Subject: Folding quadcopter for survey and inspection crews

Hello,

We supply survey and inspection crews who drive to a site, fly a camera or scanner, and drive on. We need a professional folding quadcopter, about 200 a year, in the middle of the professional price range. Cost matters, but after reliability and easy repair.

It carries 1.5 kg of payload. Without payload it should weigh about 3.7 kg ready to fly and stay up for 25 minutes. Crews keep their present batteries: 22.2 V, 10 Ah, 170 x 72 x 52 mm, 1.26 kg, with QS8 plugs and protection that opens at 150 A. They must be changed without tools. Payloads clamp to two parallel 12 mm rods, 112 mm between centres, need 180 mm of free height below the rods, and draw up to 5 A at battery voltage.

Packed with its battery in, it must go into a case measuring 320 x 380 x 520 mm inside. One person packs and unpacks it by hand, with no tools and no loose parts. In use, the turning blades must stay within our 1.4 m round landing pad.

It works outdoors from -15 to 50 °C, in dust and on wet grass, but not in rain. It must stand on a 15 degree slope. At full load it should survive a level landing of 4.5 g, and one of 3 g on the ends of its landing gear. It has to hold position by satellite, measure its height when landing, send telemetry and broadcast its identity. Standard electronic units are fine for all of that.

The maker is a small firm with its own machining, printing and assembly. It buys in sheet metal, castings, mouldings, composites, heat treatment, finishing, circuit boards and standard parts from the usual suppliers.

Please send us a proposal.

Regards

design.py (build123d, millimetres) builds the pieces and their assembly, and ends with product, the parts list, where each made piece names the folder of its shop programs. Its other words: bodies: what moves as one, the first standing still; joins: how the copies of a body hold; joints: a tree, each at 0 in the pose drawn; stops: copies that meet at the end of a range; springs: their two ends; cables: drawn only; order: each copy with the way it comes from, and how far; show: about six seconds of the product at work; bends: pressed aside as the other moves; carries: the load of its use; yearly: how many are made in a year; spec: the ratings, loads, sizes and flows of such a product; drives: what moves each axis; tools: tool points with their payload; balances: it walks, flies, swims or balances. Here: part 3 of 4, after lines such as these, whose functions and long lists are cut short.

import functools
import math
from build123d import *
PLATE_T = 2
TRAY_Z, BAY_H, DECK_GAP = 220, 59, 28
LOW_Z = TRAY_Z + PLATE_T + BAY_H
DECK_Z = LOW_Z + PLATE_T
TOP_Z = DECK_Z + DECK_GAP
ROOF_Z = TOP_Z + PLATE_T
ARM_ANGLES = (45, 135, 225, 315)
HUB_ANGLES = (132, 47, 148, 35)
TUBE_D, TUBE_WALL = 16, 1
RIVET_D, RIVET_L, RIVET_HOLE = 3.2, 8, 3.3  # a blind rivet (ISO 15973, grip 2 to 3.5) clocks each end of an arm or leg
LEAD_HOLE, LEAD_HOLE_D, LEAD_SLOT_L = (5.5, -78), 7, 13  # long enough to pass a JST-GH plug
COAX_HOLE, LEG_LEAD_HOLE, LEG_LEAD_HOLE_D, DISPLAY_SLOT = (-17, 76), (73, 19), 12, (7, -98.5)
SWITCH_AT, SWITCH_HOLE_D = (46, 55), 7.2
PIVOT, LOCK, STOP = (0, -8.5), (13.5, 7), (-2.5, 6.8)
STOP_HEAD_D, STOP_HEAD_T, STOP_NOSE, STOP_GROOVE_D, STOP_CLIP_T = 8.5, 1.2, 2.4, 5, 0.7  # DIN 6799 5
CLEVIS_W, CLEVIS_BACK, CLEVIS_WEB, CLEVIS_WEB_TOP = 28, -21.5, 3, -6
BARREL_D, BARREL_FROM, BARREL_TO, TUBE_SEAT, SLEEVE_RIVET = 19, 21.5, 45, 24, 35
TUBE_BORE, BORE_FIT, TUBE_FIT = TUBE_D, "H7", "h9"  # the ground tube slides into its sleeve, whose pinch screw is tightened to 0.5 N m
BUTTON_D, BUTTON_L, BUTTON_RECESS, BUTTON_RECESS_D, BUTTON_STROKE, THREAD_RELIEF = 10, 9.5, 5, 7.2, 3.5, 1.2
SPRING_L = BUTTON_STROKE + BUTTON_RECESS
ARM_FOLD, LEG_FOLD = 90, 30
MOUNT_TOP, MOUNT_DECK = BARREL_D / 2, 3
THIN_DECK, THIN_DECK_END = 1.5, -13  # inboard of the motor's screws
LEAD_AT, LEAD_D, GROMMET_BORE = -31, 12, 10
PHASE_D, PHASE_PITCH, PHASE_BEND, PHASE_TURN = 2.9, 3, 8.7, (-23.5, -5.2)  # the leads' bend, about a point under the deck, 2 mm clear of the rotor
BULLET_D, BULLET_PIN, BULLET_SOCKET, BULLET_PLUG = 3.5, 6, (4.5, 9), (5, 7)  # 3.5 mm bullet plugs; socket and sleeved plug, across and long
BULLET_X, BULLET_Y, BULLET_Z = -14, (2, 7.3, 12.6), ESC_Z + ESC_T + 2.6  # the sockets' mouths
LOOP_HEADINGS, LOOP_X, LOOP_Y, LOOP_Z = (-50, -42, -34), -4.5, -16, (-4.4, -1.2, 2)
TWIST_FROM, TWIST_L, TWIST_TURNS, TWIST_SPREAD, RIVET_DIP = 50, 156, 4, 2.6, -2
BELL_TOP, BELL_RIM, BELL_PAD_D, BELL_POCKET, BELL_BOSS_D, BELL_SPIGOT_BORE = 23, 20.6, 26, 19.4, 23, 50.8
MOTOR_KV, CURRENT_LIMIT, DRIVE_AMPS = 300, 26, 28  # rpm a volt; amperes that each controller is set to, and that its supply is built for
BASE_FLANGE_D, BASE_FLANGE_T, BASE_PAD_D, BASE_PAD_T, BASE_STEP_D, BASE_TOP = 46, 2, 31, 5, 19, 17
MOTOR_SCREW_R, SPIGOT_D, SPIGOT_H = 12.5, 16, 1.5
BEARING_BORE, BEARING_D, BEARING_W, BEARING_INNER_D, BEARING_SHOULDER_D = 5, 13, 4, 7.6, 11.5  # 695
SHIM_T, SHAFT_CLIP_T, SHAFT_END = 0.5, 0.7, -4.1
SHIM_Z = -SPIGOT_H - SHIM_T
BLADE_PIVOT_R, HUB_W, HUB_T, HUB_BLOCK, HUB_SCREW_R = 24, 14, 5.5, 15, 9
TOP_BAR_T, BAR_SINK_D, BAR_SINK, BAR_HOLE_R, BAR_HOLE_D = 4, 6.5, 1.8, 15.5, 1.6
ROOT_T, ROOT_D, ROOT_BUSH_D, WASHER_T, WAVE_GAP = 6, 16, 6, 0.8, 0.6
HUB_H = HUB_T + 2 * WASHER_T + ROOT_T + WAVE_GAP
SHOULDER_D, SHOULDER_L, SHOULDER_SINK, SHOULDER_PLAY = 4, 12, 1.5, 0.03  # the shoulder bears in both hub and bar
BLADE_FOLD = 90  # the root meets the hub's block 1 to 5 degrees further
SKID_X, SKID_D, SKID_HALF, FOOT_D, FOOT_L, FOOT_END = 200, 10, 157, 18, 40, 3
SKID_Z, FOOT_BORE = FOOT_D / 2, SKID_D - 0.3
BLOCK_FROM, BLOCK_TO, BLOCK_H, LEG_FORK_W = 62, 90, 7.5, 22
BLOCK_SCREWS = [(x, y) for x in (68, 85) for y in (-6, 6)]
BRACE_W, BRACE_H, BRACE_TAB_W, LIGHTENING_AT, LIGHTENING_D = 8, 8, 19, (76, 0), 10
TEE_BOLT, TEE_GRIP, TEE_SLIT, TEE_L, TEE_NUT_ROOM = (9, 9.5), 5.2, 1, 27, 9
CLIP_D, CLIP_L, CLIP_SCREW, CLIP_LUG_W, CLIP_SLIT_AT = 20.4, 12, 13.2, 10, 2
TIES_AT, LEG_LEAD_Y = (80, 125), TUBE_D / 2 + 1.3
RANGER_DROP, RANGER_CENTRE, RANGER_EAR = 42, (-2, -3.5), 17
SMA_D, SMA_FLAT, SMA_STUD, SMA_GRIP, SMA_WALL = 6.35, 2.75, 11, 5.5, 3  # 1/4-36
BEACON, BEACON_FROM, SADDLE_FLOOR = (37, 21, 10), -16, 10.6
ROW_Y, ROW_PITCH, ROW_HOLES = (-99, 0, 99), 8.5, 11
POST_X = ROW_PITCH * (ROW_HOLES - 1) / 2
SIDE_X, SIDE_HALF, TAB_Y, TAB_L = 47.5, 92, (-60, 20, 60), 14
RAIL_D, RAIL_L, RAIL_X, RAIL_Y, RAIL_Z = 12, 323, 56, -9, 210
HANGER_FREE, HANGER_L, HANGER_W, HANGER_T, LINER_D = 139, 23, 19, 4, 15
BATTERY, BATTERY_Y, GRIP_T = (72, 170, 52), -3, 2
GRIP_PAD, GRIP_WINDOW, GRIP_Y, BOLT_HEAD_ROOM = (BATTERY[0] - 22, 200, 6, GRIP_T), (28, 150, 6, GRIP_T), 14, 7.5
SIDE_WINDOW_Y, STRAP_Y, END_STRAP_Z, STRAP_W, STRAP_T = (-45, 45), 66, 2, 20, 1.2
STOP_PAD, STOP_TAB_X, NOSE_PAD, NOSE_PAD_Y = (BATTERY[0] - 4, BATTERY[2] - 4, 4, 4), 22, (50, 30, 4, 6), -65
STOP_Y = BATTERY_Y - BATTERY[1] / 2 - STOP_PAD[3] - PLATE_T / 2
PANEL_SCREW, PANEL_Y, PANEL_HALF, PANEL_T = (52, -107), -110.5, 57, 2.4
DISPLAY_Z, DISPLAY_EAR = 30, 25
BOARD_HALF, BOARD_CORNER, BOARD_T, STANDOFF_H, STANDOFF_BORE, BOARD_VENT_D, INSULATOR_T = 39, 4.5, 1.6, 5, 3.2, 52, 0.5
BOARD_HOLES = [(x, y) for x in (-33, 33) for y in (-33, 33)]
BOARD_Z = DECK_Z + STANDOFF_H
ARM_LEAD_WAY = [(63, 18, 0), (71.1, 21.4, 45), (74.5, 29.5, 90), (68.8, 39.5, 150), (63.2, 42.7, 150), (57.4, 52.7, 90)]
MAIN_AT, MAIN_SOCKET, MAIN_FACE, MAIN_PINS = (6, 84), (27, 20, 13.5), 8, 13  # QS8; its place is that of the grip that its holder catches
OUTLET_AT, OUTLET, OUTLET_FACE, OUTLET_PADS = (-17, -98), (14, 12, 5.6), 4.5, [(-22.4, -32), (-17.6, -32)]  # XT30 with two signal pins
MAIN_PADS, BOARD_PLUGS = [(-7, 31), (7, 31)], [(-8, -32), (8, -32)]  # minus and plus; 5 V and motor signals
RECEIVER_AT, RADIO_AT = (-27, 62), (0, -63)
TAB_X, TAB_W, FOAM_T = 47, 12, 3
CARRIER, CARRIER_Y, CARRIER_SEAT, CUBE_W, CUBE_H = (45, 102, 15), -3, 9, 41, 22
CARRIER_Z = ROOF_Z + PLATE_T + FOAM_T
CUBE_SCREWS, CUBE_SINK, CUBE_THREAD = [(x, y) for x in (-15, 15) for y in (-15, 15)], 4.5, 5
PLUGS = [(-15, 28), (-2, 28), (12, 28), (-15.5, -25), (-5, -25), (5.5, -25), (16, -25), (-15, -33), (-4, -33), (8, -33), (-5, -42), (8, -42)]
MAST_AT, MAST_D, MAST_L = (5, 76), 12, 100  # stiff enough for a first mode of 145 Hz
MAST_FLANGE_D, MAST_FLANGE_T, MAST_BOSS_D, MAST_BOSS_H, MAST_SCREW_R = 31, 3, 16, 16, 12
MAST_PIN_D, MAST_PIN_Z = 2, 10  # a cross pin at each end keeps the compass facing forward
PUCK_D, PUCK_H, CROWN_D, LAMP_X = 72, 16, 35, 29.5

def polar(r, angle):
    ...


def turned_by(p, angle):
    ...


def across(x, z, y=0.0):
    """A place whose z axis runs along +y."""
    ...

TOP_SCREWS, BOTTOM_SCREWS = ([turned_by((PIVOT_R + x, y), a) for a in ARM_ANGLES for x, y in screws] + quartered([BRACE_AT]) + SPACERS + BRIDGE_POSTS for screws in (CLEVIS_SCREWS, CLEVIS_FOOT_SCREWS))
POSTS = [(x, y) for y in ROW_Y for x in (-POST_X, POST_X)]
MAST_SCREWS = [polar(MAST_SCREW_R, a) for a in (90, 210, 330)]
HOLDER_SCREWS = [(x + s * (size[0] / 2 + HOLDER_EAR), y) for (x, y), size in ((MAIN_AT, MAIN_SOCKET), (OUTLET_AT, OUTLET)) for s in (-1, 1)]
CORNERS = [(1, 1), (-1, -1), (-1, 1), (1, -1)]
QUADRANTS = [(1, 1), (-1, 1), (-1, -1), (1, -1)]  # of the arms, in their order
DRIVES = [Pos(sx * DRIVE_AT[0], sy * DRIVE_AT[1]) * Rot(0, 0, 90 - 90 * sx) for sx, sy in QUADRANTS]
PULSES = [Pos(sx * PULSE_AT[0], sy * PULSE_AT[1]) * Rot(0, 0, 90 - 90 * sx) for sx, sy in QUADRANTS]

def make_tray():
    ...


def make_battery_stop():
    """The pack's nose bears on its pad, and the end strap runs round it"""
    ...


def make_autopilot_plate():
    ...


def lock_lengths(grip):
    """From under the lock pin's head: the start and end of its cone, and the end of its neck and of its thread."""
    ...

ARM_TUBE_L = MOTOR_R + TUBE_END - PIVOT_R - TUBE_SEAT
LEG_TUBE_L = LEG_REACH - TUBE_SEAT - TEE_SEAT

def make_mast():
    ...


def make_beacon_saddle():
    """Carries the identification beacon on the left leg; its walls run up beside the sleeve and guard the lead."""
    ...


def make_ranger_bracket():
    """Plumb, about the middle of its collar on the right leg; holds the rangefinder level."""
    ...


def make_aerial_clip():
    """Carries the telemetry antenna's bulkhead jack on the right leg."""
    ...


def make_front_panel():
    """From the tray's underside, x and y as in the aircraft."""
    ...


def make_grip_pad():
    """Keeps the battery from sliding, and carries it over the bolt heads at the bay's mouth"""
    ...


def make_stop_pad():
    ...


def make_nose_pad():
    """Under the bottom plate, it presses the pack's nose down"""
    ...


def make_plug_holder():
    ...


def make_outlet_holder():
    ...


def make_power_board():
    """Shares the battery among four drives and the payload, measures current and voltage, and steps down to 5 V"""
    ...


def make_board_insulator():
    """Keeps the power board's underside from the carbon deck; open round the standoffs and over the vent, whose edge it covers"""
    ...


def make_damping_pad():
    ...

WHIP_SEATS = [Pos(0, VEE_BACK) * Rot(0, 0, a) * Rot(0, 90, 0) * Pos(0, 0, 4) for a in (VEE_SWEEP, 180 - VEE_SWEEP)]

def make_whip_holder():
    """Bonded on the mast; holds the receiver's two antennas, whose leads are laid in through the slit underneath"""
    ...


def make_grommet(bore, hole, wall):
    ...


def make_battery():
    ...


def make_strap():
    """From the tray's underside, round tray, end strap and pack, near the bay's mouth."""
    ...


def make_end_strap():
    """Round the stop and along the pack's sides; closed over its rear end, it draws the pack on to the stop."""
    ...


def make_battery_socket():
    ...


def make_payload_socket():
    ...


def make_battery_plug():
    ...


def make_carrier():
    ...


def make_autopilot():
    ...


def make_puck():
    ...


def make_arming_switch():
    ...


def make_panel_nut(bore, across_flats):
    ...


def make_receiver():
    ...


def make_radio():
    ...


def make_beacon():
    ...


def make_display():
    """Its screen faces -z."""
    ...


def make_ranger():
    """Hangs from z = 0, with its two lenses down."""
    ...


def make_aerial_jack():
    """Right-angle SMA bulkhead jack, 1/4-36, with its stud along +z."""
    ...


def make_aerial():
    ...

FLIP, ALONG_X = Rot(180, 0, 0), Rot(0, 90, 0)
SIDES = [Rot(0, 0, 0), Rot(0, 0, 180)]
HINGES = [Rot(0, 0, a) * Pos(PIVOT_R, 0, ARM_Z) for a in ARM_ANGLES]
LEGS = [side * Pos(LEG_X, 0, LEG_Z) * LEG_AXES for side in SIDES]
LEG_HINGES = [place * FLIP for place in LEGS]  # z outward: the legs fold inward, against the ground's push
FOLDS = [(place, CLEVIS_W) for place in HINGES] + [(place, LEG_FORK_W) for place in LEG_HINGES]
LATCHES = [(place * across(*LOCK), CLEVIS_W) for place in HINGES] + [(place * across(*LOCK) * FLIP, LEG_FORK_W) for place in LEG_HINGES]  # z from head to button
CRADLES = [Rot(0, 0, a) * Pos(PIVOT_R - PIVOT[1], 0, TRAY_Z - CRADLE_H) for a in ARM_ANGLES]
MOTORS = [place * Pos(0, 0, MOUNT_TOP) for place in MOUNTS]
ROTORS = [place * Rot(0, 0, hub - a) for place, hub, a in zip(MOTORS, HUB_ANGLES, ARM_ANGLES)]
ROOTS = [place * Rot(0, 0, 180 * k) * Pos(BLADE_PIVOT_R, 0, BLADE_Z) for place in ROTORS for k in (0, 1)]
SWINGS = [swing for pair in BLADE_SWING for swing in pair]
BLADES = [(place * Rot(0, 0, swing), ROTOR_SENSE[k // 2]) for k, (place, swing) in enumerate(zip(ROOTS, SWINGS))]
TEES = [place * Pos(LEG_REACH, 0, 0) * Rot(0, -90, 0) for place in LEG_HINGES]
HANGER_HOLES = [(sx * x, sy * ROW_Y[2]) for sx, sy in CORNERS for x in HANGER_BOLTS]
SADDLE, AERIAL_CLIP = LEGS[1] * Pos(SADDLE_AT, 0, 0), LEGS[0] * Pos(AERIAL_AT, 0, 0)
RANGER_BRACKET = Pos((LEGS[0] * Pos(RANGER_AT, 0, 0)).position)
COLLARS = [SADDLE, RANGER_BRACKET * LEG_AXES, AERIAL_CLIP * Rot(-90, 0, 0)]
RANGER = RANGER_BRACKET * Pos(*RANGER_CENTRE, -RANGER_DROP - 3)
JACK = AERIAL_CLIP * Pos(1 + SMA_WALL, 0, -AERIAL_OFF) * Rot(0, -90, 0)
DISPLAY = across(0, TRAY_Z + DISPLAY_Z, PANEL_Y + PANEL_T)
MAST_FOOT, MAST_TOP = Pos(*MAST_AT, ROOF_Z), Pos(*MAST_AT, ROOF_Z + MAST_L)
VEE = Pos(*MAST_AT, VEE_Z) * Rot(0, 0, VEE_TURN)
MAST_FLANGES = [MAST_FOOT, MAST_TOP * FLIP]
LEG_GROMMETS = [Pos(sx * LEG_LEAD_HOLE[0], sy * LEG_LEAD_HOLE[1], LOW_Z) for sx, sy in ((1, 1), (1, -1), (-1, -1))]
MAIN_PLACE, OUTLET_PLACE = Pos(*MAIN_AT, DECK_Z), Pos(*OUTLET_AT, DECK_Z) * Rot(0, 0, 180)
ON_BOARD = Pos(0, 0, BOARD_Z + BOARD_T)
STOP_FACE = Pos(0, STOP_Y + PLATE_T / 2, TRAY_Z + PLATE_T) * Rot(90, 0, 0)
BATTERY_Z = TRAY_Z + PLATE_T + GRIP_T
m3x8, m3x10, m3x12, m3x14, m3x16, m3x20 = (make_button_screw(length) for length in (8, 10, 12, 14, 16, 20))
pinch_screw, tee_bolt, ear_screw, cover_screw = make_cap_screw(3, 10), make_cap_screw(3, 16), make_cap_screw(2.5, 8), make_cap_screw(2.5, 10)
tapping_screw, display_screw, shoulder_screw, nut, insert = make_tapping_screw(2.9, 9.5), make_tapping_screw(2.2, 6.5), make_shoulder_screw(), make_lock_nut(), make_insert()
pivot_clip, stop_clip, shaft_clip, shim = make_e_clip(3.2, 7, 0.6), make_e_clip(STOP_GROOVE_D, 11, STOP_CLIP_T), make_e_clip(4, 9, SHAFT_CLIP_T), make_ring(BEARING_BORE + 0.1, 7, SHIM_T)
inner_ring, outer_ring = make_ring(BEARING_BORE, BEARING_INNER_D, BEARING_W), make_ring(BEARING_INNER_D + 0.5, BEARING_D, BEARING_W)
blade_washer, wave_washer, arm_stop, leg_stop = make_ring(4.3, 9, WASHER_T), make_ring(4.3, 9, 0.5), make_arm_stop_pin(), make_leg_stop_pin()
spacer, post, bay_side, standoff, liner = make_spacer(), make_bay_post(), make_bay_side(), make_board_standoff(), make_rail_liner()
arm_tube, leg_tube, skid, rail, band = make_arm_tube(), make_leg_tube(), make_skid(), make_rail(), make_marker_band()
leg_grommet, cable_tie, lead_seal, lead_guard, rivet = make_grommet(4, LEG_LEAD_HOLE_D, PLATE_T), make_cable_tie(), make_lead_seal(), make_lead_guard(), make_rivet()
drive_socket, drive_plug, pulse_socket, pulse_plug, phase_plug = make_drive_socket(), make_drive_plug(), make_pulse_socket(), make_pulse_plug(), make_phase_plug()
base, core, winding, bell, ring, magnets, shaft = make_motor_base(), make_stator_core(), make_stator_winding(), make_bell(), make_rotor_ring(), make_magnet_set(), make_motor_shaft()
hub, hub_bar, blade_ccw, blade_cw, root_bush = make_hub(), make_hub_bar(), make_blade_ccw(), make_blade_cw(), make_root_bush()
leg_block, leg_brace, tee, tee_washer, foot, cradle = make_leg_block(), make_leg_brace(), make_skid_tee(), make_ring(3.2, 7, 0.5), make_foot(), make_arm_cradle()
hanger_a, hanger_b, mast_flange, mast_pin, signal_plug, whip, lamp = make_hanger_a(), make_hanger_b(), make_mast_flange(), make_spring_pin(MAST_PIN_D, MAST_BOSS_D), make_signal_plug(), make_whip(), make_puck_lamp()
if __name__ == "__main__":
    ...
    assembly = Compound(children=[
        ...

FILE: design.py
        *[place * Pos(0, 0, z) * inner_ring for place in MOTORS for z in (-SPIGOT_H, BASE_TOP - BEARING_W)],  # Bearing inner ring
        *[place * bell for place in ROTORS],  # Motor bell
        *[place * ring for place in ROTORS],  # Rotor ring
        *[place * magnets for place in ROTORS],  # Rotor magnets
        *[place * shaft for place in ROTORS],  # Motor shaft
        *[place * Pos(0, 0, SHIM_Z) * shim for place in MOTORS],  # Shaft shim
        *[place * Pos(0, 0, SHIM_Z - 0.07 - SHAFT_CLIP_T) * shaft_clip for place in MOTORS],  # Shaft clip
        *[place * Pos(0, 0, BELL_TOP) * hub for place in ROTORS],  # Propeller hub
        *[place * Pos(0, 0, BELL_TOP + HUB_H) * hub_bar for place in ROTORS],  # Hub bar
        *[place * Pos(s * HUB_SCREW_R, 0, BELL_TOP + HUB_H + TOP_BAR_T - BAR_SINK) * m3x20 for place in ROTORS for s in (-1, 1)],  # Hub screw, thread lock
        *[place * blade_ccw for place, sense in BLADES if sense > 0],  # Propeller blade CCW
        *[place * blade_cw for place, sense in BLADES if sense < 0],  # Propeller blade CW
        *[place * Pos(0, 0, -ROOT_T / 2) * root_bush for place in ROOTS],  # Root bush
        *[place * Pos(0, 0, z) * blade_washer for place in ROOTS for z in (-ROOT_T / 2 - WASHER_T, ROOT_T / 2)],  # Friction washer
        *[place * Pos(0, 0, ROOT_T / 2 + WASHER_T + 0.05) * wave_washer for place in ROOTS],  # Wave washer
        *[place * Pos(0, 0, SHOULDER_L - SHOULDER_SINK - WASHER_T - ROOT_T / 2) * shoulder_screw for place in ROOTS],  # Shoulder screw, thread lock
        *[side * Pos(0, 0, LOW_Z) * leg_block for side in SIDES],  # Leg block
        *[side * Pos(0, 0, DECK_Z) * leg_brace for side in SIDES],  # Leg brace
        *[side * Pos(*p, DECK_Z + BRACE_H) * m3x16 for side in SIDES for p in BLOCK_SCREWS],  # Block screw, thread lock
        *[place * Pos(TUBE_SEAT, 0, 0) * ALONG_X * leg_tube for place in LEG_HINGES],  # Leg tube
        *[place * tee for place in TEES],  # Skid tee
        *[place * Pos(0, s * TEE_BOLT[0], TEE_BOLT[1]) * Rot(0, turn, 0) * Pos(0, 0, TEE_GRIP) * tee_washer for place in TEES for turn in (90, -90) for s in (-1, 1)],  # Tee washer
        *[place * Pos(TEE_GRIP + 0.5, s * TEE_BOLT[0], TEE_BOLT[1]) * ALONG_X * tee_bolt for place in TEES for s in (-1, 1)],  # Tee bolt
        *[place * Pos(-TEE_GRIP - 0.5, s * TEE_BOLT[0], TEE_BOLT[1]) * Rot(0, -90, 0) * nut for place in TEES for s in (-1, 1)],  # Tee nut
        *[side * across(SKID_X, SKID_Z, -SKID_HALF) * skid for side in SIDES],  # Skid
        *[side * across(SKID_X, SKID_Z) * turn * Pos(0, 0, -SKID_HALF - FOOT_END) * foot for side in SIDES for turn in (Rot(0, 0, 0), FLIP)],  # Foot
        SADDLE * make_beacon_saddle(),  # Beacon saddle-1
        SADDLE * Pos(BEACON_FROM + BEACON[0] / 2, 0, -SADDLE_FLOOR) * FLIP * make_beacon(),  # Identification beacon-1
        RANGER_BRACKET * make_ranger_bracket(),  # Rangefinder bracket-1
        RANGER * make_ranger(),  # Rangefinder-1
        *[RANGER * Pos(0, s * RANGER_EAR, 3) * ear_screw for s in (-1, 1)],  # Rangefinder screw
        AERIAL_CLIP * make_aerial_clip(),  # Antenna clip-1
        JACK * make_aerial_jack(),  # Antenna jack-1
        JACK * Pos(0, 0, SMA_WALL) * make_panel_nut(SMA_D, 8),  # Jack nut-1
        JACK * Pos(0, 0, SMA_STUD - SMA_GRIP) * make_aerial(),  # Telemetry antenna-1
        *[place * across(0, CLIP_SCREW, CLIP_LUG_W / 2) * tapping_screw for place in COLLARS],  # Collar screw
        *[LEGS[0] * Pos(x, 0, 0) * cable_tie for x in TIES_AT],  # Cable tie
        *[place * leg_grommet for place in LEG_GROMMETS],  # Split grommet
        Pos(*COAX_HOLE, TOP_Z) * make_grommet(4, LEAD_HOLE_D, PLATE_T),  # Plate grommet-1
        *[Pos(*p, TRAY_Z + PLATE_T) * post for p in POSTS],  # Bay post
        *[Pos(*p, DECK_Z) * m3x8 for p in POSTS],  # Post screw, thread lock
        *[Pos(x - PLATE_T / 2, 0, TRAY_Z + PLATE_T) * Plane.YZ.location * bay_side for x in (-SIDE_X, SIDE_X)],  # Bay side
        STOP_FACE * make_battery_stop(),  # Battery stop-1
        STOP_FACE * Pos(0, GRIP_T + BATTERY[2] / 2, -STOP_PAD[3]) * make_stop_pad(),  # Stop pad-1
        Pos(0, NOSE_PAD_Y, LOW_Z - NOSE_PAD[3]) * make_nose_pad(),  # Nose pad-1
        Pos(0, 0, TRAY_Z) * make_tray(),  # Battery tray-1
        *[Pos(x, 0, TRAY_Z) * FLIP * m3x8 for x in (-POST_X, POST_X)],  # Tray screw, thread lock
        *[side * Pos(0, 0, TRAY_Z) * hanger_a for side in SIDES],  # Rail hanger A
        *[side * Pos(0, 0, TRAY_Z) * hanger_b for side in SIDES],  # Rail hanger B
        *[place * cradle for place in CRADLES],  # Arm cradle
        *[Pos(sx * POST_X, sy * ROW_Y[2], TRAY_Z - HANGER_T) * FLIP * m3x12 for sx, sy in CORNERS],  # Hanger screw, thread lock
        *[Pos(*p, TRAY_Z + PLATE_T) * m3x12 for p in HANGER_HOLES],  # Hanger bolt
        *[Pos(*p, TRAY_Z - HANGER_T) * FLIP * nut for p in HANGER_HOLES],  # Hanger nut
        *[across(sx * RAIL_X, RAIL_Z, sy * (HANGER_FREE + HANGER_L) / 2 - HANGER_L / 2) * liner for sx, sy in CORNERS],  # Rail liner
        *[across(x, RAIL_Z, RAIL_Y - RAIL_L / 2) * rail for x in (RAIL_X, -RAIL_X)],  # Payload rail
        Pos(0, 0, TRAY_Z) * make_front_panel(),  # Front panel-1
        *[Pos(s * PANEL_SCREW[0], PANEL_SCREW[1], LOW_Z) * insert for s in (-1, 1)],  # Panel insert
        *[Pos(s * PANEL_SCREW[0], PANEL_SCREW[1], DECK_Z) * m3x8 for s in (-1, 1)],  # Panel screw, thread lock
        DISPLAY * make_display(),  # Status display-1
        *[DISPLAY * Pos(s * DISPLAY_EAR, 0, 7) * display_screw for s in (-1, 1)],  # Display screw
        Pos(0, GRIP_Y, TRAY_Z + PLATE_T) * make_grip_pad(),  # Grip pad-1
        Pos(0, BATTERY_Y, BATTERY_Z) * make_battery(),  # Battery-1
        Pos(0, STRAP_Y + STRAP_W / 2, TRAY_Z) * Rot(90, 0, 0) * make_strap(),  # Battery strap-1
        Pos(0, STOP_Y - PLATE_T / 2, BATTERY_Z + END_STRAP_Z) * make_end_strap(),  # End strap-1
        MAIN_PLACE * make_battery_socket(),  # Battery socket-1
        MAIN_PLACE * Pos(0, MAIN_FACE) * make_battery_plug(),  # Battery plug-1
        MAIN_PLACE * make_plug_holder(),  # Socket holder-1
        OUTLET_PLACE * make_payload_socket(),  # Payload socket-1
        OUTLET_PLACE * make_outlet_holder(),  # Outlet holder-1
        *[Pos(*p, LOW_Z) * FLIP * tapping_screw for p in HOLDER_SCREWS],  # Holder screw
        Pos(0, 0, DECK_Z) * make_board_insulator(),  # Board insulator-1
        Pos(0, 0, BOARD_Z) * make_power_board(),  # Power board-1
        *[ON_BOARD * place * drive_socket for place in DRIVES],  # Drive socket
        *[ON_BOARD * place * drive_plug for place in DRIVES],  # Drive plug
        *[ON_BOARD * place * pulse_socket for place in PULSES],  # Pulse socket
        *[ON_BOARD * place * pulse_plug for place in PULSES],  # Pulse plug
        *[Pos(*p, DECK_Z) * standoff for p in BOARD_HOLES],  # Board standoff
        *[Pos(*p, LOW_Z) * FLIP * m3x14 for p in BOARD_HOLES],  # Board screw
        *[Pos(*p, BOARD_Z + BOARD_T) * nut for p in BOARD_HOLES],  # Board nut
        Pos(*RECEIVER_AT, DECK_Z) * make_receiver(),  # Control receiver-1
        Pos(*RADIO_AT, DECK_Z) * make_radio(),  # Telemetry radio-1
        Pos(*SWITCH_AT, ROOF_Z) * make_arming_switch(),  # Arming switch-1
        Pos(*SWITCH_AT, TOP_Z - 2) * make_panel_nut(7, 10),  # Switch nut-1
        Pos(0, 0, ROOF_Z) * make_autopilot_plate(),  # Autopilot plate-1
        *[Pos(s * TAB_X, 0, ROOF_Z + PLATE_T) * m3x10 for s in (-1, 1)],  # Autopilot screw
        *[Pos(s * TAB_X, 0, TOP_Z) * FLIP * nut for s in (-1, 1)],  # Autopilot nut
        Pos(0, CARRIER_Y, ROOF_Z + PLATE_T) * make_damping_pad(),  # Damping pad-1
        Pos(0, 0, CARRIER_Z) * make_carrier(),  # Autopilot carrier-1
        Pos(0, 0, CARRIER_Z + CARRIER_SEAT) * make_autopilot(),  # Autopilot-1
        *[Pos(*p, CARRIER_Z + CUBE_SINK) * FLIP * ear_screw for p in CUBE_SCREWS],  # Carrier screw, thread lock
        *[Pos(*p, CARRIER_Z + CARRIER[2] - 3) * signal_plug for p in PLUGS],  # Signal plug
        *[place * mast_flange for place in MAST_FLANGES],  # Mast flange
        *[place * Pos(-MAST_BOSS_D / 2, 0, MAST_PIN_Z) * ALONG_X * mast_pin for place in MAST_FLANGES],  # Mast pin
        *[MAST_FOOT * Pos(*p, MAST_FLANGE_T) * m3x10 for p in MAST_SCREWS],  # Mast screw, thread lock
        MAST_FOOT * make_mast(),  # Mast-1
        VEE * make_whip_holder(),  # Antenna holder-1
        *[VEE * seat * whip for seat in WHIP_SEATS],  # Receiver antenna
        MAST_TOP * make_puck(),  # Satellite receiver-1
        *[MAST_TOP * Pos(s * LAMP_X, 0, 10) * lamp for s in (-1, 1)],  # Status lamp
        *[MAST_TOP * FLIP * Pos(*p, MAST_FLANGE_T) * m3x8 for p in MAST_SCREWS],  # Puck screw, thread lock
    ])


# ---------------------------------------------------------------- product
def at(place, x=0.0, y=0.0, z=0.0):
    return [round(v, 3) for v in (place * Pos(x, y, z)).position]


def way(place, x, y, z):
    return [round(v, 5) for v in ((place * Pos(x, y, z)).position - place.position).normalized()]


def named(piece, count, first=1):
    return [f"{piece}-{n}" for n in range(first, first + count)]


def share(piece, each, n):
    """The copies that belong to the n-th arm or leg."""
    return named(piece, each, (n - 1) * each + 1)


def put(copies, direction=None, travel=30):
    return {"put": [copies] if isinstance(copies, str) else copies} | ({"from": direction, "travel": travel} if direction else {})


def thread(male, d, pitch, start, end):
    return {"male": male, "d": d, "pitch": pitch, "from": list(start), "to": list(end)}


def made(material, finish, **more):
    return {"material": material, "finish": finish} | more


def bought(name, finish=None, **more):
    return {"bought": name} | ({"finish": finish} if finish else {}) | more


def carbon_tube(d, length, grams, extra=""):
    return bought(f"roll-wrapped carbon fibre tube {d} x {d - 2 * TUBE_WALL}, {length:g} long{extra}", "#1c1c1e plastic", material="carbon fibre", grams=grams)


UP, DOWN, WORLD = [0, 0, 1], [0, 0, -1], Pos(0, 0, 0)
ALLOY, LAMINATE, STAINLESS = "aluminium 6061-T6", "phenolic laminate", "stainless steel 420"
CARBON, ANODISED, BLACK, RUBBER, DARK_STEEL = "#38383a plastic", "#1b1b1d anodised", "#1a1a1a plastic", "black rubber", "blackened steel"
IVORY = "#e6e2d8 plastic"
ARMS, LEG_NUMBERS = (1, 2, 3, 4), (1, 2)
FOLD_BODIES = [f"arm {n}" for n in ARMS] + [f"leg {n}" for n in LEG_NUMBERS]
BLADE_NAMES = [f"Propeller blade {'CCW' if sense > 0 else 'CW'}-{2 * (k // 4) + k % 2 + 1}" for k, (place, sense) in enumerate(BLADES)]
LOCK_PINS, PIVOT_PINS = (named(f"Arm {kind} pin", 4) + named(f"Leg {kind} pin", 2) for kind in ("lock", "pivot"))
HANGERS = named("Rail hanger A", 2) + named("Rail hanger B", 2)
JIG_DRILLED = f", ground to {TUBE_FIT}, with two {RIVET_HOLE} holes in line"
LEG_LOADS = [["Rangefinder bracket-1", "Rangefinder-1", *named("Rangefinder screw", 2), "Antenna clip-1", "Antenna jack-1", "Jack nut-1", "Telemetry antenna-1", *named("Collar screw", 2, 2), *named("Cable tie", len(TIES_AT))],
             ["Beacon saddle-1", "Identification beacon-1", "Collar screw-1"]]

MADE = {
    **{name: made("carbon fibre", CARBON) for name in ("Bottom plate", "Battery tray")},
    **{name: made(LAMINATE, CARBON) for name in ("Top plate", "Bay side", "Battery stop", "Autopilot plate")},
    **{name: made(ALLOY, ANODISED) for name in ("Spacer", "Bay post", "Clevis", "Leg block", "Leg brace", "Motor mount", "Mount cover", "Motor base", "Motor bell", "Propeller hub", "Hub bar", "Mast flange", "Mast bridge")},
    **{name: made(STAINLESS, "stainless steel") for name in ("Arm pivot pin", "Leg pivot pin", "Motor shaft")},
    "Sleeve": made("aluminium 7075-T6", ANODISED),
    "Arm stop pin": made("brass C360", "brass"),
    **{name: made(STAINLESS, "stainless steel", threads=[thread(True, 3, 0.5, (0, 0, neck), (0, 0, end))])
       for name, (cone, collar, neck, end) in (("Arm lock pin", lock_lengths(CLEVIS_W)), ("Leg lock pin", lock_lengths(LEG_FORK_W)))},
    "Button": made(ALLOY, ANODISED, threads=[thread(False, 3, 0.5, (0, 0, BUTTON_RECESS), (0, 0, BUTTON_L))]),
    **{name: made("PA12", BLACK) for name in ("Skid tee", "Rail hanger A", "Rail hanger B", "Front panel", "Beacon saddle", "Rangefinder bracket", "Antenna clip", "Antenna holder", "Socket holder", "Outlet holder")},
    **{name: made("PA6-GF30", "#202022 plastic") for name in ("Propeller blade CCW", "Propeller blade CW")},
    "Hinge bush": made("phosphor bronze", "bronze"),
    "Leg stop pin": made("stainless steel 303", "stainless steel"),
    "Board standoff": made("acetal (POM)", BLACK),
    **{name: made("rubber EPDM", RUBBER) for name in ("Foot", "Rail liner", "Grip pad", "Arm cradle")},
    **{name: made("foam", "#2a2a2a plastic") for name in ("Damping pad", "Stop pad", "Nose pad")},
    "Button spring": made("stainless steel 304", "stainless steel"),
    "Rotor ring": made("structural steel S355", "#1b1b1d paint"),
    "Power board": made("FR4", "black plastic"),
    "Board insulator": made("FR4", "black plastic"),
}
STATOR = f"wound outrunner motor stator 5008, 24 teeth, {MOTOR_KV} rpm/V, 22.2 V, 600 W"
PUCK = "GNSS receiver with compass, CAN, 5 V 0.5 W"
BOUGHT = {
    **{name: bought("ISO7380 M3x8", "stainless steel") for name in ("Top screw, thread lock", "Bottom screw, thread lock", "Motor screw, thread lock",
                                                                    "Post screw, thread lock", "Tray screw, thread lock", "Panel screw, thread lock", "Puck screw, thread lock")},
    **{name: bought("ISO7380 M3x12", "stainless steel") for name in ("Hanger screw, thread lock", "Hanger bolt")},
    **{name: bought("ISO7380 M3x10", "stainless steel") for name in ("Autopilot screw", "Mast screw, thread lock")},
    **{name: bought("ISO10511 M3", "stainless steel") for name in ("Tee nut", "Hanger nut", "Board nut", "Autopilot nut")},
    **{name: bought("ISO4762 M2.5x8", "stainless steel") for name in ("Clamp screw, thread lock", "Carrier screw, thread lock", "Rangefinder screw")},
    **{name: bought("TAPPING 2.9x9.5", "stainless steel") for name in ("Collar screw", "Holder screw")},
    **{name: bought("BEARING 695") for name in ("Bearing outer ring", "Bearing inner ring")},
    "Board screw": bought("ISO7380 M3x14", "stainless steel"),
    "Block screw, thread lock": bought("ISO7380 M3x16", "stainless steel"),
    "Hub screw, thread lock": bought("ISO7380 M3x20", DARK_STEEL),
    "Pinch screw, thread lock": bought("ISO4762 M3x10", DARK_STEEL),
    "Tee bolt": bought("ISO4762 M3x16", "stainless steel"),
    "Tee washer": bought("ISO7089 M3", "stainless steel"),
    "Mast pin": bought(f"coiled spring pin ISO 8750 {MAST_PIN_D} x {MAST_BOSS_D}, 2.2 across when free", "stainless steel", material="stainless spring steel 301"),
    "Tube rivet": bought(f"sealed blind rivet {RIVET_D} x {RIVET_L}, grip 2 to 3.5, black, set with sealant", ANODISED, material="aluminium 5052-H32", set=True),
    "Root bush": bought(f"sintered bronze bush {SHOULDER_D} x {ROOT_BUSH_D} x {ROOT_T}", "brass", material="sintered bronze"),
    "Cover screw, thread lock": bought("ISO4762 M2.5x10", "stainless steel"),
    "Display screw": bought("TAPPING 2.2x6.5", "stainless steel"),
    "Shoulder screw, thread lock": bought(f"precision shoulder screw {SHOULDER_D} x {SHOULDER_L}, M3 x {HUB_T - SHOULDER_SINK:g}, head 6 x 3, hardened", "stainless steel", material=STAINLESS,
                                          threads=[thread(True, 3, 0.5, (0, 0, -SHOULDER_L), (0, 0, SHOULDER_SINK - SHOULDER_L - HUB_T))]),
    "Panel insert": bought("INSERT M3x4"),
    "Pivot clip": bought("DIN6799 3.2", "stainless steel"),
    "Stop clip": bought(f"DIN6799 {STOP_GROOVE_D}", "stainless steel"),
    "Shaft clip": bought("DIN6799 4", "stainless steel"),
    "Shaft shim": bought("shim washer 5 x 7 x 0.5", "stainless steel", material="stainless steel"),
    "Friction washer": bought("NYLON M4"),
    "Wave washer": bought("single-wave (curved) spring washer 4.3 x 9 x 0.25, 0.95 free height, 27 N at 0.6", "stainless steel", material="stainless spring steel 301"),
    "Arm tube": carbon_tube(TUBE_D, ARM_TUBE_L, 16, JIG_DRILLED),
    "Leg tube": carbon_tube(TUBE_D, LEG_TUBE_L, 18, JIG_DRILLED),
    "Skid": carbon_tube(SKID_D, 2 * SKID_HALF, 14),
    "Payload rail": carbon_tube(RAIL_D, RAIL_L, 17),
    "Mast": carbon_tube(MAST_D, MAST_L, 5.3, f", with two {MAST_PIN_D} mm cross holes in line"),
    "Marker band": bought("heat-shrink sleeve 19 mm", "#e0303c plastic", material="polyolefin", grams=0.3),
    "Motor stator": bought(STATOR, "#2c3330 paint", material="electrical steel", grams=56),
    "Stator winding": bought(STATOR, "#a8482a paint", material="copper", grams=32),
    "Rotor magnets": bought("outrunner motor rotor magnet set, 28 poles, N45SH, on its spacer cage", "nickel", material="neodymium", grams=16),
    "Speed controller": bought(f"brushless speed controller 6S 40 A, sensorless, current limit set to {CURRENT_LIMIT} A, conformally coated, with heat spreader and bullet sockets", "#1d3a2a plastic", grams=27),
    "Phase plug": bought(f"bullet connector {BULLET_D} mm, male, gold-plated, sleeved, 40 A", BLACK, material="brass", grams=0.6),
    "Thermal pad": bought("adhesive thermal pad 0.5 mm", "#8090a0 plastic", material="silicone", grams=1.8),
    "Grommet": bought(f"rubber grommet {GROMMET_BORE} x {LEAD_D}, for a {THIN_DECK} mm wall", RUBBER, material="rubber EPDM"),
    "Lead seal": bought("polyurethane sealant", RUBBER, material="rubber"),
    "Lead guard": bought("silicone-glass sleeving 7.2 x 8.1", RUBBER, material="silicone"),
    "Split grommet": bought(f"split rubber grommet 4 x {LEG_LEAD_HOLE_D}, for a 2 mm wall", RUBBER, material="rubber EPDM"),
    "Plate grommet": bought("rubber grommet 4 x 7, for a 2 mm wall", RUBBER, material="rubber EPDM"),
    "Cable tie": bought("cable tie 2.5 x 100, UV-stable", BLACK, material="PA6", flexible=True),
    "Battery": bought("lithium polymer battery 6S 22.2 V 10 Ah, 25 C, with 150 A protection board and thermistor", "#24262c plastic", grams=1262),
    "Battery strap": bought("hook-and-loop strap 20 x 330", BLACK, material="fabric", grams=7),
    "End strap": bought("hook-and-loop strap 20 x 560", BLACK, material="fabric", grams=11),
    "Battery socket": bought("QS8-S male battery connector, 110 A, 180 A peak", BLACK, material="PA6", grams=14),
    "Battery plug": bought("QS8-S anti-spark female battery connector, 110 A, 180 A peak", BLACK, material="PA6", grams=15),
    "Drive socket": bought("XT60PW female board connector, 30 A, 60 A peak", BLACK, material="PA6", grams=3.5),
    "Drive plug": bought("XT60 male connector, 30 A, 60 A peak", BLACK, material="PA6", grams=3.3),
    "Pulse socket": bought("JST-GH side-entry header, 2 ways", IVORY, material="PA6", grams=0.1),
    "Pulse plug": bought("JST-GH plug, 2 ways", IVORY, material="PA6", grams=0.1),
    "Payload socket": bought("XT30 (2+2) female connector, 15 A", BLACK, material="PA6", grams=1.5),
    "Autopilot": bought("autopilot module with three IMUs and two barometers, 5 V 2.5 W", "#f4731c plastic", grams=35,
                        threads=[thread(False, 2.5, 0.45, (*p, 0), (*p, CUBE_THREAD)) for p in CUBE_SCREWS]),

    "Autopilot carrier": bought("autopilot carrier with ADS-B receiver, 5 V", BLACK, grams=40),
    "Signal plug": bought("JST-GH plug", IVORY, material="PA6", grams=0.3),
    "Satellite receiver": bought(PUCK, "#28282a plastic", grams=48, threads=[thread(False, 3, 0.5, (x, -y, 0), (x, -y, 7)) for x, y in MAST_SCREWS]),
    "Status lamp": bought(PUCK, "white plastic", grams=0.3),
    "Control receiver": bought("2.4 GHz control receiver, 5 V 0.5 W", BLACK, grams=12),
    "Receiver antenna": bought("2.4 GHz whip antenna in its tube", BLACK, grams=1.5),
    "Telemetry radio": bought("915 MHz telemetry radio, 5 V 4 W", "#30343a plastic", grams=22),
    "Antenna jack": bought("right-angle SMA bulkhead jack", "brass", material="brass", grams=7, threads=[thread(True, SMA_D, 0.706, (0, 0, 0), (0, 0, SMA_STUD))]),
    "Jack nut": bought("SMA panel nut 1/4-36, serrated", "brass", material="brass", threads=[thread(False, SMA_D, 0.706, (0, 0, 0), (0, 0, 2))]),
    "Telemetry antenna": bought("915 MHz whip antenna, SMA", BLACK, grams=9, threads=[thread(False, SMA_D, 0.706, (0, 0, 0), (0, 0, SMA_GRIP))]),
    "Identification beacon": bought("remote identification beacon, 5 V 0.3 W", "#2c3034 plastic", grams=16),
    "Rangefinder": bought("laser rangefinder 12 m, 5 V 0.6 W", BLACK, grams=11, threads=[thread(False, 2.5, 0.45, (0, s * RANGER_EAR, 0), (0, s * RANGER_EAR, -6)) for s in (-1, 1)]),
    "Status display": bought("OLED status display 1.3 inch, 5 V 0.2 W", "#101418 plastic", grams=10),
    "Arming switch": bought("lit push-button arming switch, M7, 3.3 V", "#d8302c plastic", grams=3, threads=[thread(True, 7, 0.75, (0, 0, 0), (0, 0, -8))]),
    "Switch nut": bought("panel nut M7 x 0.75", "nickel", material="brass", threads=[thread(False, 7, 0.75, (0, 0, 0), (0, 0, 2))]),
}

bodies, joints, stops, springs, drives, order, cables = {"frame": []}, [], [], [], [], [], []
joins = [
    *[[insert, "Front panel-1", "press"] for insert in named("Panel insert", 2)],  # knurled and set with heat
    *[[plug, "Autopilot carrier-1", "press"] for plug in named("Signal plug", len(PLUGS))],  # each has a latch, and two only blank off spare ports
    ["Battery plug-1", "Battery socket-1", "press"],  # held by its sprung contacts and pulled by hand
    *[[f"{kind} plug-{n}", f"{kind} socket-{n}", "press"] for kind in ("Drive", "Pulse") for n in ARMS],  # held by sprung contacts or a latch
    *[[f"{kind} socket-{n}", "Power board-1", "solder"] for kind in ("Drive", "Pulse") for n in ARMS],
    ["Battery socket-1", "Socket holder-1", "glue"], ["Payload socket-1", "Outlet holder-1", "glue"],  # bedded against rattling
    *[[f"Arm cradle-{n}", HANGERS[CORNERS.index(corner)], "glue"] for n, corner in zip(ARMS, QUADRANTS)],
    ["Stop pad-1", "Battery stop-1", "glue"], ["Nose pad-1", "Bottom plate-1", "glue"], ["Mast pin-1", "Mast flange-1", "press"], ["Mast pin-2", "Mast flange-2", "press"],
    *[[pad, face, "glue"] for pad, face in (("Damping pad-1", "Autopilot carrier-1"), ("Damping pad-1", "Autopilot plate-1"), ("Grip pad-1", "Battery tray-1"), ("Board insulator-1", "Bottom plate-1"))],
    *[[unit, face, "glue"] for unit, face in (("Control receiver-1", "Bottom plate-1"), ("Telemetry radio-1", "Bottom plate-1"), ("Identification beacon-1", "Beacon saddle-1"))],  # by foam tape
    ["Mast-1", "Mast flange-1", "glue"], ["Mast-1", "Mast flange-2", "glue"], ["Antenna holder-1", "Mast-1", "glue"],
    *[[whip, "Antenna holder-1", "glue"] for whip in named("Receiver antenna", 2)],
    *[[band, "Battery-1", "tie"] for band in ("Battery strap-1", "End strap-1")],  # closed by hook and loop
    *[[tie, "Leg tube-1", "tie"] for tie in named("Cable tie", len(TIES_AT))],
    *[[grommet, "Bottom plate-1", "snap"] for grommet in named("Split grommet", len(LEG_GROMMETS))], ["Plate grommet-1", "Top plate-1", "snap"],
    ["Beacon saddle-1", "Leg tube-2", "clamp"], ["Rangefinder bracket-1", "Leg tube-1", "clamp"], ["Antenna clip-1", "Leg tube-1", "clamp"],
    *[[band, f"Arm tube-{n}", "crimp"] for band, n in zip(named("Marker band", 2), (3, 4))]]  # shrunk on with heat
for hanger, liner, (sx, sy) in zip(HANGERS, named("Rail liner", 4), CORNERS):
    joins += [[liner, hanger, "press"], [liner, f"Payload rail-{1 if sx > 0 else 2}", "press"]]

# The six fold joints. Thrust and the ground press the heels on the stop pins; the latches carry only a limb's own weight.
for n, ((place, grip), (latch, _), body) in enumerate(zip(FOLDS, LATCHES, FOLD_BODIES), 1):
    is_arm, sleeve, lock, rivets = n <= 4, f"Sleeve-{n}", LOCK_PINS[n - 1], share("Tube rivet", 2, n)
    fork, its_tube, fold = (f"Clevis-{n}", f"Arm tube-{n}", ARM_FOLD) if is_arm else (f"Leg block-{n - 4}", f"Leg tube-{n - 4}", LEG_FOLD)
    pins = [f"Arm stop pin-{n}"] if is_arm else share("Leg stop pin", 2, n - 4)
    bodies[body] = [sleeve, *share("Hinge bush", 2, n), f"Pinch screw, thread lock-{n}", its_tube, *rivets]
    bodies[f"{body} button"] = [lock, f"Button-{n}"]
    joins += [[bush, sleeve, "press"] for bush in share("Hinge bush", 2, n)] + [[sleeve, its_tube, "clamp"], [f"Pivot clip-{n}", PIVOT_PINS[n - 1], "snap"]]
    joins += [[f"Button-{n}", lock, "glue"]]  # screwed on with thread lock
    joins += [[pin, fork, "press"] for pin in pins] + [[rivet, its_tube, "stake"] for rivet in rivets]
    stowed = {f"blade {2 * n - 1 + k}": sign * BLADE_FOLD - SWINGS[2 * n - 2 + k] for k in (0, 1)
              for sign in [1 if (HUB_ANGLES[n - 1] + 180 * k - ARM_ANGLES[n - 1]) % 360 < 180 else -1]} if is_arm else {}
    joints += [{"name": f"{body} button", "type": "slide", "on": "frame", "moves": f"{body} button", "at": at(latch), "axis": way(latch, 0, 0, -1), "range": [0, BUTTON_STROKE]},
               {"name": f"{body} fold", "type": "hinge", "on": "frame", "moves": body, "at": at(place, PIVOT[0], 0, PIVOT[1]), "axis": way(place, 0, 1, 0), "range": [0, fold],
                "after": {f"{body} button": BUTTON_STROKE} | stowed, "holds_by": [lock, sleeve], "lifted": True}]
    stops += [{"joint": f"{body} button", "at": 0, "between": [lock, sleeve]}, {"joint": f"{body} button", "at": BUTTON_STROKE, "between": [f"Button-{n}", fork]},
              {"joint": f"{body} fold", "at": 0, "between": [sleeve, pins[0]]},
              {"joint": f"{body} fold", "at": fold, "between": [its_tube, f"Arm cradle-{n}"] if is_arm else [sleeve, pins[1]]}]
    springs += [{"copy": f"Button spring-{n}", "from": ["frame", at(latch, z=grip / 2)], "to": [f"{body} button", at(latch, z=grip / 2 + SPRING_L)]}]

# Motors, propellers and arms, each built on the bench. The motor is plugged into its controller while the cover hangs open, and the slack is laid in as it closes.
# An arm's leads get their plugs there too, once threaded; these pass the clevis between web and stop pin.
for n, place in zip(ARMS, HINGES):
    outer, inner, washers = share("Bearing outer ring", 2, n), share("Bearing inner ring", 2, n), share("Friction washer", 4, n)
    band, blades = [f"Marker band-{n - 2}"] * (n > 2), BLADE_NAMES[2 * n - 2:2 * n]
    bodies[f"arm {n}"] += [f"{piece}-{n}" for piece in ("Motor mount", "Mount cover", "Thermal pad", "Speed controller", "Grommet", "Lead seal", "Lead guard", "Motor base", "Motor stator", "Stator winding")] + outer + band + \
        share("Clamp screw, thread lock", 2, n) + share("Cover screw, thread lock", 3, n) + share("Motor screw, thread lock", 4, n) + share("Phase plug", 3, n)
    bodies[f"rotor {n}"] = [f"{piece}-{n}" for piece in ("Motor bell", "Rotor ring", "Rotor magnets", "Motor shaft", "Shaft shim", "Shaft clip", "Propeller hub", "Hub bar")] + inner + washers + \
        share("Hub screw, thread lock", 2, n) + share("Wave washer", 2, n) + share("Shoulder screw, thread lock", 2, n)
    joins += [[ring, f"Motor base-{n}", "press"] for ring in outer]
    joins += [[plug, f"Speed controller-{n}", "press"] for plug in share("Phase plug", 3, n)]  # held by their sprung pins and pulled by hand
    joins += [[ring, f"Motor shaft-{n}", "press"] for ring in inner]  # a push fit on the ground shaft, between the bell's boss and the shim
    joins += [
        [f"Motor stator-{n}", f"Motor base-{n}", "glue"], [f"Rotor magnets-{n}", f"Rotor ring-{n}", "glue"], [f"Rotor ring-{n}", f"Motor bell-{n}", "press"], [f"Motor shaft-{n}", f"Motor bell-{n}", "press"],
        [f"Shaft clip-{n}", f"Motor shaft-{n}", "snap"], [f"Thermal pad-{n}", f"Mount cover-{n}", "glue"], [f"Thermal pad-{n}", f"Speed controller-{n}", "glue"],
        [f"Motor mount-{n}", f"Arm tube-{n}", "clamp"], [f"Mount cover-{n}", f"Arm tube-{n}", "clamp"], [f"Grommet-{n}", f"Motor mount-{n}", "snap"],
        [f"Lead seal-{n}", f"Grommet-{n}", "glue"], [f"Lead guard-{n}", f"Sleeve-{n}", "press"]]
    joints += [{"name": f"rotor {n}", "type": "hinge", "on": f"arm {n}", "moves": f"rotor {n}", "at": at(MOTORS[n - 1], z=BELL_TOP), "axis": UP}]
    drives += [{"joint": f"rotor {n}", "by": [f"Motor stator-{n}", f"Rotor magnets-{n}"], "rated": 0.45, "peak": 0.8, "speed": 6500 * 6}]  # 15 and 26 A; this propeller takes the peak torque at about 6300 rpm
    for k, blade in enumerate(blades, 2 * n - 1):
        bodies[f"blade {k}"] = [blade, f"Root bush-{k}"]
        joins += [[blade, f"Root bush-{k}", "overmould"]]
        order += [{"group": f"blade {k}", "steps": [put(f"Root bush-{k}"), put(blade, UP)]}]
        joints += [{"name": f"blade {k}", "type": "hinge", "on": f"rotor {n}", "moves": f"blade {k}", "at": at(ROOTS[k - 1]), "axis": UP,
                    "range": [-BLADE_FOLD - SWINGS[k - 1], BLADE_FOLD - SWINGS[k - 1]], "holds_by": [f"Friction washer-{2 * k}", blade]}]
    out, back = way(place, 1, 0, 0), way(place, -1, 0, 0)
    order += [
        {"group": f"bell {n}", "steps": [put(f"Motor bell-{n}"), put(f"Motor shaft-{n}", UP, 40), put(f"Rotor ring-{n}", DOWN), put(f"Rotor magnets-{n}", DOWN)]},
        # A sleeve anvil reaches through the empty lower seat, guides the shaft and backs the upper bearing's inner ring.
        # The lower bearing follows under a flat ram on both of its rings, with the shaft's pilot on the anvil and a fork behind the base's spokes.
        {"group": f"motor {n}", "steps": [put(f"Motor base-{n}"), put([outer[1], inner[1]], UP), put([f"Motor stator-{n}", f"Stator winding-{n}"], UP), put(f"@bell {n}", UP, 40),
                                          put([outer[0], inner[0]], DOWN), put(f"Shaft shim-{n}", DOWN), put(f"Shaft clip-{n}", back)]},
        {"group": f"cover {n}", "steps": [put(f"Mount cover-{n}"), put(f"Thermal pad-{n}", UP), put(f"Speed controller-{n}", UP), put(share("Phase plug", 3, n), out, 8)]},
        {"group": f"propeller {n}", "steps": [put(f"Propeller hub-{n}"), put(washers[0::2], UP), put(f"@blade {2 * n - 1}", UP), put(f"@blade {2 * n}", UP), put(washers[1::2], UP),
                                              put(share("Wave washer", 2, n), UP), put(f"Hub bar-{n}", UP), put(share("Shoulder screw, thread lock", 2, n), UP)]}]
for n, (place, grip) in enumerate(FOLDS, 1):
    left, right = way(place, 0, 1, 0), way(place, 0, -1, 0)
    order += [{"group": f"sleeve {n}", "steps": [put(f"Sleeve-{n}"), put(f"Hinge bush-{2 * n - 1}", right), put(f"Hinge bush-{2 * n}", left),
                                                 *[put(f"Lead guard-{n}", way(place, -1, 0, 0))] * (n <= 4)]}]
for n, place in zip(ARMS, HINGES):
    order += [{"group": f"arm {n}", "steps": [
        put(f"Motor mount-{n}"), put(f"Grommet-{n}", UP), put(f"@motor {n}", UP), put(share("Motor screw, thread lock", 4, n), DOWN), {"put": [f"Lead seal-{n}"], "in_place": "poured"},
        put(f"Arm tube-{n}", DOWN), put(f"Tube rivet-{2 * n}", UP), put(f"@cover {n}", DOWN),
        put(share("Cover screw, thread lock", 3, n), DOWN), put(share("Clamp screw, thread lock", 2, n), UP), *[put(f"Marker band-{n - 2}", way(place, -1, 0, 0), 200)] * (n > 2),
        put(f"@sleeve {n}", way(place, -1, 0, 0)), put(f"Tube rivet-{2 * n - 1}", UP), put(f"Pinch screw, thread lock-{n}", way(place, 0, -1, 0))]},
        {"group": f"clevis {n}", "steps": [put(f"Clevis-{n}"), put(f"Arm stop pin-{n}", way(place, 0, -1, 0), 40)]}]

# Legs fold in to 5 degrees past plumb and latch there, so that the folded aircraft stands on its skids with the motors clear
for n, place, loads in zip(LEG_NUMBERS, LEGS, LEG_LOADS):
    tee, feet = f"Skid tee-{n}", share("Foot", 2, n)
    bolts, nuts, washers, rivets = share("Tee bolt", 2, n), share("Tee nut", 2, n), share("Tee washer", 4, n), share("Tube rivet", 2, n + 4)
    bodies[f"leg {n}"] += [tee, *feet, *bolts, *nuts, *washers, f"Skid-{n}", *loads]
    joins += [[tee, f"Leg tube-{n}", "glue"], [tee, f"Skid-{n}", "clamp"]] + [[foot, f"Skid-{n}", "press"] for foot in feet]
    joins += [[clip, pin, "snap"] for clip, pin in zip(share("Stop clip", 2, n), share("Leg stop pin", 2, n))]
    down, left, right, inward, outward = (way(place, *v) for v in ((1, 0, 0), (0, 1, 0), (0, -1, 0), (0, 0, 1), (0, 0, -1)))
    fittings = [put("Rangefinder bracket-1", down, 130), put("Collar screw-2", left), put("Rangefinder-1", DOWN), put(named("Rangefinder screw", 2), UP), put("Antenna clip-1", down, 100),
                put("Collar screw-3", way(COLLARS[2], 0, 1, 0)), put("Antenna jack-1", down), put("Jack nut-1", way(place, -1, 0, 0), 15), put("Telemetry antenna-1", way(place, -1, 0, 0), 15),
                {"put": named("Cable tie", len(TIES_AT)), "in_place": "tied"}] if n == 1 else \
               [put("Beacon saddle-1", down, 260), put("Collar screw-1", left), put("Identification beacon-1", outward)]
    order += [{"group": f"leg {n}", "steps": [
        put(f"Leg tube-{n}"), put(f"@sleeve {n + 4}", way(place, -1, 0, 0)), put(rivets[0], outward), put(f"Pinch screw, thread lock-{n + 4}", left), *fittings,
        put(tee, down, 40), put(rivets[1], outward), put(f"Skid-{n}", left, 180), put(washers[:2], outward), put(bolts, outward), put(washers[2:], inward), put(nuts, inward),
        put(feet[0], left, 50), put(feet[1], right, 50)]},
        {"group": f"leg bracket {n}", "steps": [put(f"Leg block-{n}"), put(share("Leg stop pin", 2, n), left), put(share("Stop clip", 2, n), down, 8)]}]

# The body, from the bottom plate outward. The leads of the battery and payload sockets are soldered to the board on the bench,
# and their soldered ends at the sockets are sleeved, since the deck conducts.
order += [{"group": f"hanger {n}", "steps": [put(hanger), put(f"Rail liner-{n}", [0, -sy, 0]), put(f"Arm cradle-{QUADRANTS.index((sx, sy)) + 1}", UP)]}
          for n, (hanger, (sx, sy)) in enumerate(zip(HANGERS, CORNERS), 1)]
order += [
    {"group": "stop", "steps": [put("Battery stop-1"), put("Stop pad-1", [0, 1, 0])]},
    {"group": "bay", "steps": [put("Battery tray-1"), *[put(f"@hanger {n}", DOWN) for n in (1, 2, 3, 4)], put(named("Hanger bolt", 8), UP), put(named("Hanger nut", 8), DOWN), put("Grip pad-1", UP),
                               put(named("Bay post", 6), UP), put(named("Tray screw, thread lock", 2) + named("Hanger screw, thread lock", 4), DOWN), put(named("Bay side", 2), UP), put("@stop", UP)]},
    {"group": "board", "steps": [put("Power board-1"), put(named("Pulse socket", 4), UP), put(named("Drive socket", 4), UP)]},
    {"group": "panel", "steps": [put("Front panel-1"), put(named("Panel insert", 2), UP), put("Status display-1", [0, 1, 0]), put(named("Display screw", 2), [0, 1, 0])]},
    {"group": "roof", "steps": [put("Top plate-1"), put("Plate grommet-1", UP), put("Autopilot plate-1", UP), put(named("Autopilot screw", 2), UP), put(named("Autopilot nut", 2), DOWN),
                                put("Arming switch-1", UP), put("Switch nut-1", DOWN)]},
    {"group": "autopilot", "steps": [put("Autopilot carrier-1"), put("Autopilot-1", UP), put(named("Carrier screw, thread lock", 4), DOWN)]},
    {"group": "puck", "steps": [put(["Satellite receiver-1", *named("Status lamp", 2)]), put("Mast flange-2", DOWN), put(named("Puck screw, thread lock", 3), DOWN)]},
    put("Bottom plate-1"), *[put(f"@clevis {n}", UP) for n in ARMS], put(named("Spacer", 2) + named("Leg brace", 2), UP), put(named("Bottom screw, thread lock", len(BOTTOM_SCREWS))[:-2], DOWN),
    put("Board insulator-1", UP), put(named("Board standoff", 4), UP), put("@board", UP), put(named("Board screw", 4), DOWN), put(named("Board nut", 4), UP),
    put(["Battery socket-1", "Payload socket-1"], UP), put(["Socket holder-1", "Outlet holder-1"], UP), put(named("Holder screw", 4), DOWN), put(["Control receiver-1", "Telemetry radio-1"], UP),
    put("Mast bridge-1", UP), put(named("Bottom screw, thread lock", len(BOTTOM_SCREWS))[-2:], DOWN),
    *[put(f"@leg bracket {n}", DOWN) for n in LEG_NUMBERS], put(named("Block screw, thread lock", 8), UP), put("Nose pad-1", DOWN),
    put("@panel", DOWN), put(named("Panel screw, thread lock", 2), UP), put("@bay", DOWN, 70), put(named("Post screw, thread lock", 6), UP),
    put(named("Payload rail", 2), [0, -1, 0], 280)]
for n, ((place, grip), (latch, _), body) in enumerate(zip(FOLDS, LATCHES, FOLD_BODIES), 1):
    order += [put(f"@{body}", way(place, 1, 0, 0), 40), put(PIVOT_PINS[n - 1], way(place, 0, -1, 0), 35), put(f"Pivot clip-{n}", way(place, 1, 0, 0), 20),
              put(LOCK_PINS[n - 1], way(latch, 0, 0, -1), 43), put(f"Button spring-{n}", way(latch, 0, 0, 1), 15), put(f"Button-{n}", way(latch, 0, 0, 1), 15)]
order += [put([f"Drive plug-{n}", f"Pulse plug-{n}"], way(place, 1, 0, 0), 12) for n, place in zip(ARMS, DRIVES)]
order += [put(named("Split grommet", len(LEG_GROMMETS)), UP), put("@roof", UP), put(named("Top screw, thread lock", len(TOP_SCREWS)), UP), put("Damping pad-1", UP), put("@autopilot", UP),
          put(named("Signal plug", len(PLUGS)), UP), put("Mast flange-1", UP), put(named("Mast screw, thread lock", 3), UP), put("Mast-1", UP), put("Mast pin-1", [1, 0, 0], 18), put("Antenna holder-1", UP, 40),
          *[put(f"Receiver antenna-{n}", way(VEE * seat, 0, 0, 1), 20) for n, seat in enumerate(WHIP_SEATS, 1)], put("@puck", UP), put("Mast pin-2", [1, 0, 0], 18),
          *[put(f"@propeller {n}", UP) for n in ARMS], put(named("Hub screw, thread lock", 8), UP), put("Battery-1", [0, 1, 0], 220), {"put": ["End strap-1"], "in_place": "tied"},
          {"put": ["Battery strap-1"], "in_place": "tied"}, put("Battery plug-1", [0, 1, 0])]


def cable(d, finish, *runs):
    """runs: a body, its place, and the points (x, y, z) that the cable passes there, each with its direction if it has one."""
    through = [[body, at(place, *p[:3])] + ([way(place, *p[3:])] if len(p) > 3 else []) for body, place, *points in runs for p in points]
    cables.append({"d": d, "finish": finish, "through": through})


# Rails:
#   22.2 V, 117 A peak: battery > QS8 pair (the isolator) > 10 AWG > power board > XT60 pair > 14 AWG in each arm, 28 A > its 40 A speed controller > bullet plugs > three 16 AWG phase leads > motor
#   At full throttle on a charged pack the 300 rpm/V winding draws 26 to 29 A; each controller holds it to 26 A (0.8 N m, 36 N of thrust), so the pack gives 109 A at most with its payload.
#   22.2 V, 5 A: 7.5 A fuse on the power board > 20 AWG > payload socket at the nose
#   5 V, 2 A: fuse and converter on the power board > six-core lead, with the voltage and current readings > autopilot carrier > every unit below
#   The main path has no fuse, since a blown one would drop the aircraft; the pack's own protection board is assumed
# Signals, each on its own port of the carrier:
#   four motor pulses > power board > JST-GH pair > a twisted pair of pulse and ground in each arm; satellite receiver (CAN); control receiver (SBUS), whose kill switch stops the motors;
#   arming switch; telemetry radio, identification beacon, rangefinder and payload socket (serial); status display (I2C). The motors have no brake or encoder.
RED, PAD_Z, PLUG_Z, PIN_Z = "#d02830 rubber", BOARD_Z + BOARD_T, CARRIER_Z + CARRIER[2] + 2.5, DECK_Z + MAIN_SOCKET[2] / 2
main_face, outlet_back, outlet_z = MAIN_AT[1] + MAIN_FACE, OUTLET_AT[1] - OUTLET_FACE + OUTLET[1], DECK_Z + OUTLET[2] / 2
for finish, side, start, (pad_x, pad_y), outlet_pad in zip((RUBBER, RED), (-1, 1), (24, 31), MAIN_PADS, OUTLET_PADS):
    x = MAIN_AT[0] + side * MAIN_PINS / 2
    cable(5.5, finish, ("frame", WORLD, (start, BATTERY_Y + BATTERY[1] / 2, 253, 0, 1, 0), (start + 4, 124, 253, 0, 1, 0.1), (x + 12, 147, 272, -0.5, 0, 0.85), (x + 1, 126, PIN_Z - 1, -0.1, -1, 0.15), (x, main_face + 16, PIN_Z, 0, -1, 0)))
    cable(5.5, finish, ("frame", WORLD, (x, main_face - MAIN_SOCKET[1], PIN_Z, 0, -1, 0), ((x + pad_x) / 2, 48, PAD_Z + 5.5, (pad_x - x) / 30, -1, 0.1), (pad_x, pad_y, PAD_Z + 0.5, 0, -1, -0.7)))
    x = OUTLET_AT[0] - 2 + side * 2.5
    cable(1.8, finish, ("frame", WORLD, (x, outlet_back, outlet_z, 0, 1, 0), (x, outlet_back + 6, outlet_z + 5.7, 0, 0.1, 1), (x, outlet_back + 13, outlet_z + 11.5, 0, 1, 0),
                        (outlet_pad[0], outlet_pad[1] - 8, PAD_Z + 8, 0, 1, 0), (*outlet_pad, PAD_Z, 0, 0, -1)))


def arm_bow(corner, left, z):
    """An arm's lead on its way from the board to the hinge, so far left of the bundle's middle."""
    sx, sy = corner
    return [(sx * x - left * sy * dy, sy * y + left * sx * dx, z, sx * dx, sy * dy, 0) for x, y, heading in ARM_LEAD_WAY for dx, dy in [polar(1, heading)]]


def twist(y, z, steps=24):
    """A lead's loose turns in the arm's tube, from its place in the bundle and back to it."""
    def along(t):
        spread = TWIST_SPREAD - (TWIST_SPREAD - 1) * (2 * t - 1) ** 8
        return Vector(TWIST_FROM + TWIST_L * t, *turned_by((spread * y, spread * z), 360 * TWIST_TURNS * t))
    return [(*along(k / steps), *(along(k / steps + 0.001) - along(k / steps))) for k in range(1, steps)]


def phase_lead(k):
    """From the winding, down through the seal, along the wall of the mount's room and round into its plug."""
    y, heading, high, plug_y = (k - 1) * PHASE_PITCH, polar(1, LOOP_HEADINGS[k]), LOOP_Z[k], BULLET_Y[k]
    x, z, r = PHASE_TURN[0] - PHASE_BEND, MOUNT_TOP + PHASE_TURN[1], (plug_y - LOOP_Y) / 2
    sealed = [(PHASE_TURN[0] + u, y, z + v, -v, 0, u) for u, v in (polar(PHASE_BEND, a) for a in (90, 135, 180))]
    down = [(x + (PHASE_BEND + u) * heading[0], y + (PHASE_BEND + u) * heading[1], z + v, -v * heading[0], -v * heading[1], u) for u, v in (polar(PHASE_BEND, a) for a in (225, 270))]
    loop = [(LOOP_X + u, LOOP_Y + r + v, high + (BULLET_Z - high) * (1 + v / r) / 2, -v, u, (BULLET_Z - high) * u / r / 2) for u, v in (polar(r, a) for a in range(-90, 91, 45))]
    return [(-18, y, MOUNT_TOP + 4.4, -1, 0, -0.3), *sealed, *down, *loop, (BULLET_X + BULLET_PLUG[1], plug_y, BULLET_Z, -1, 0, 0)]
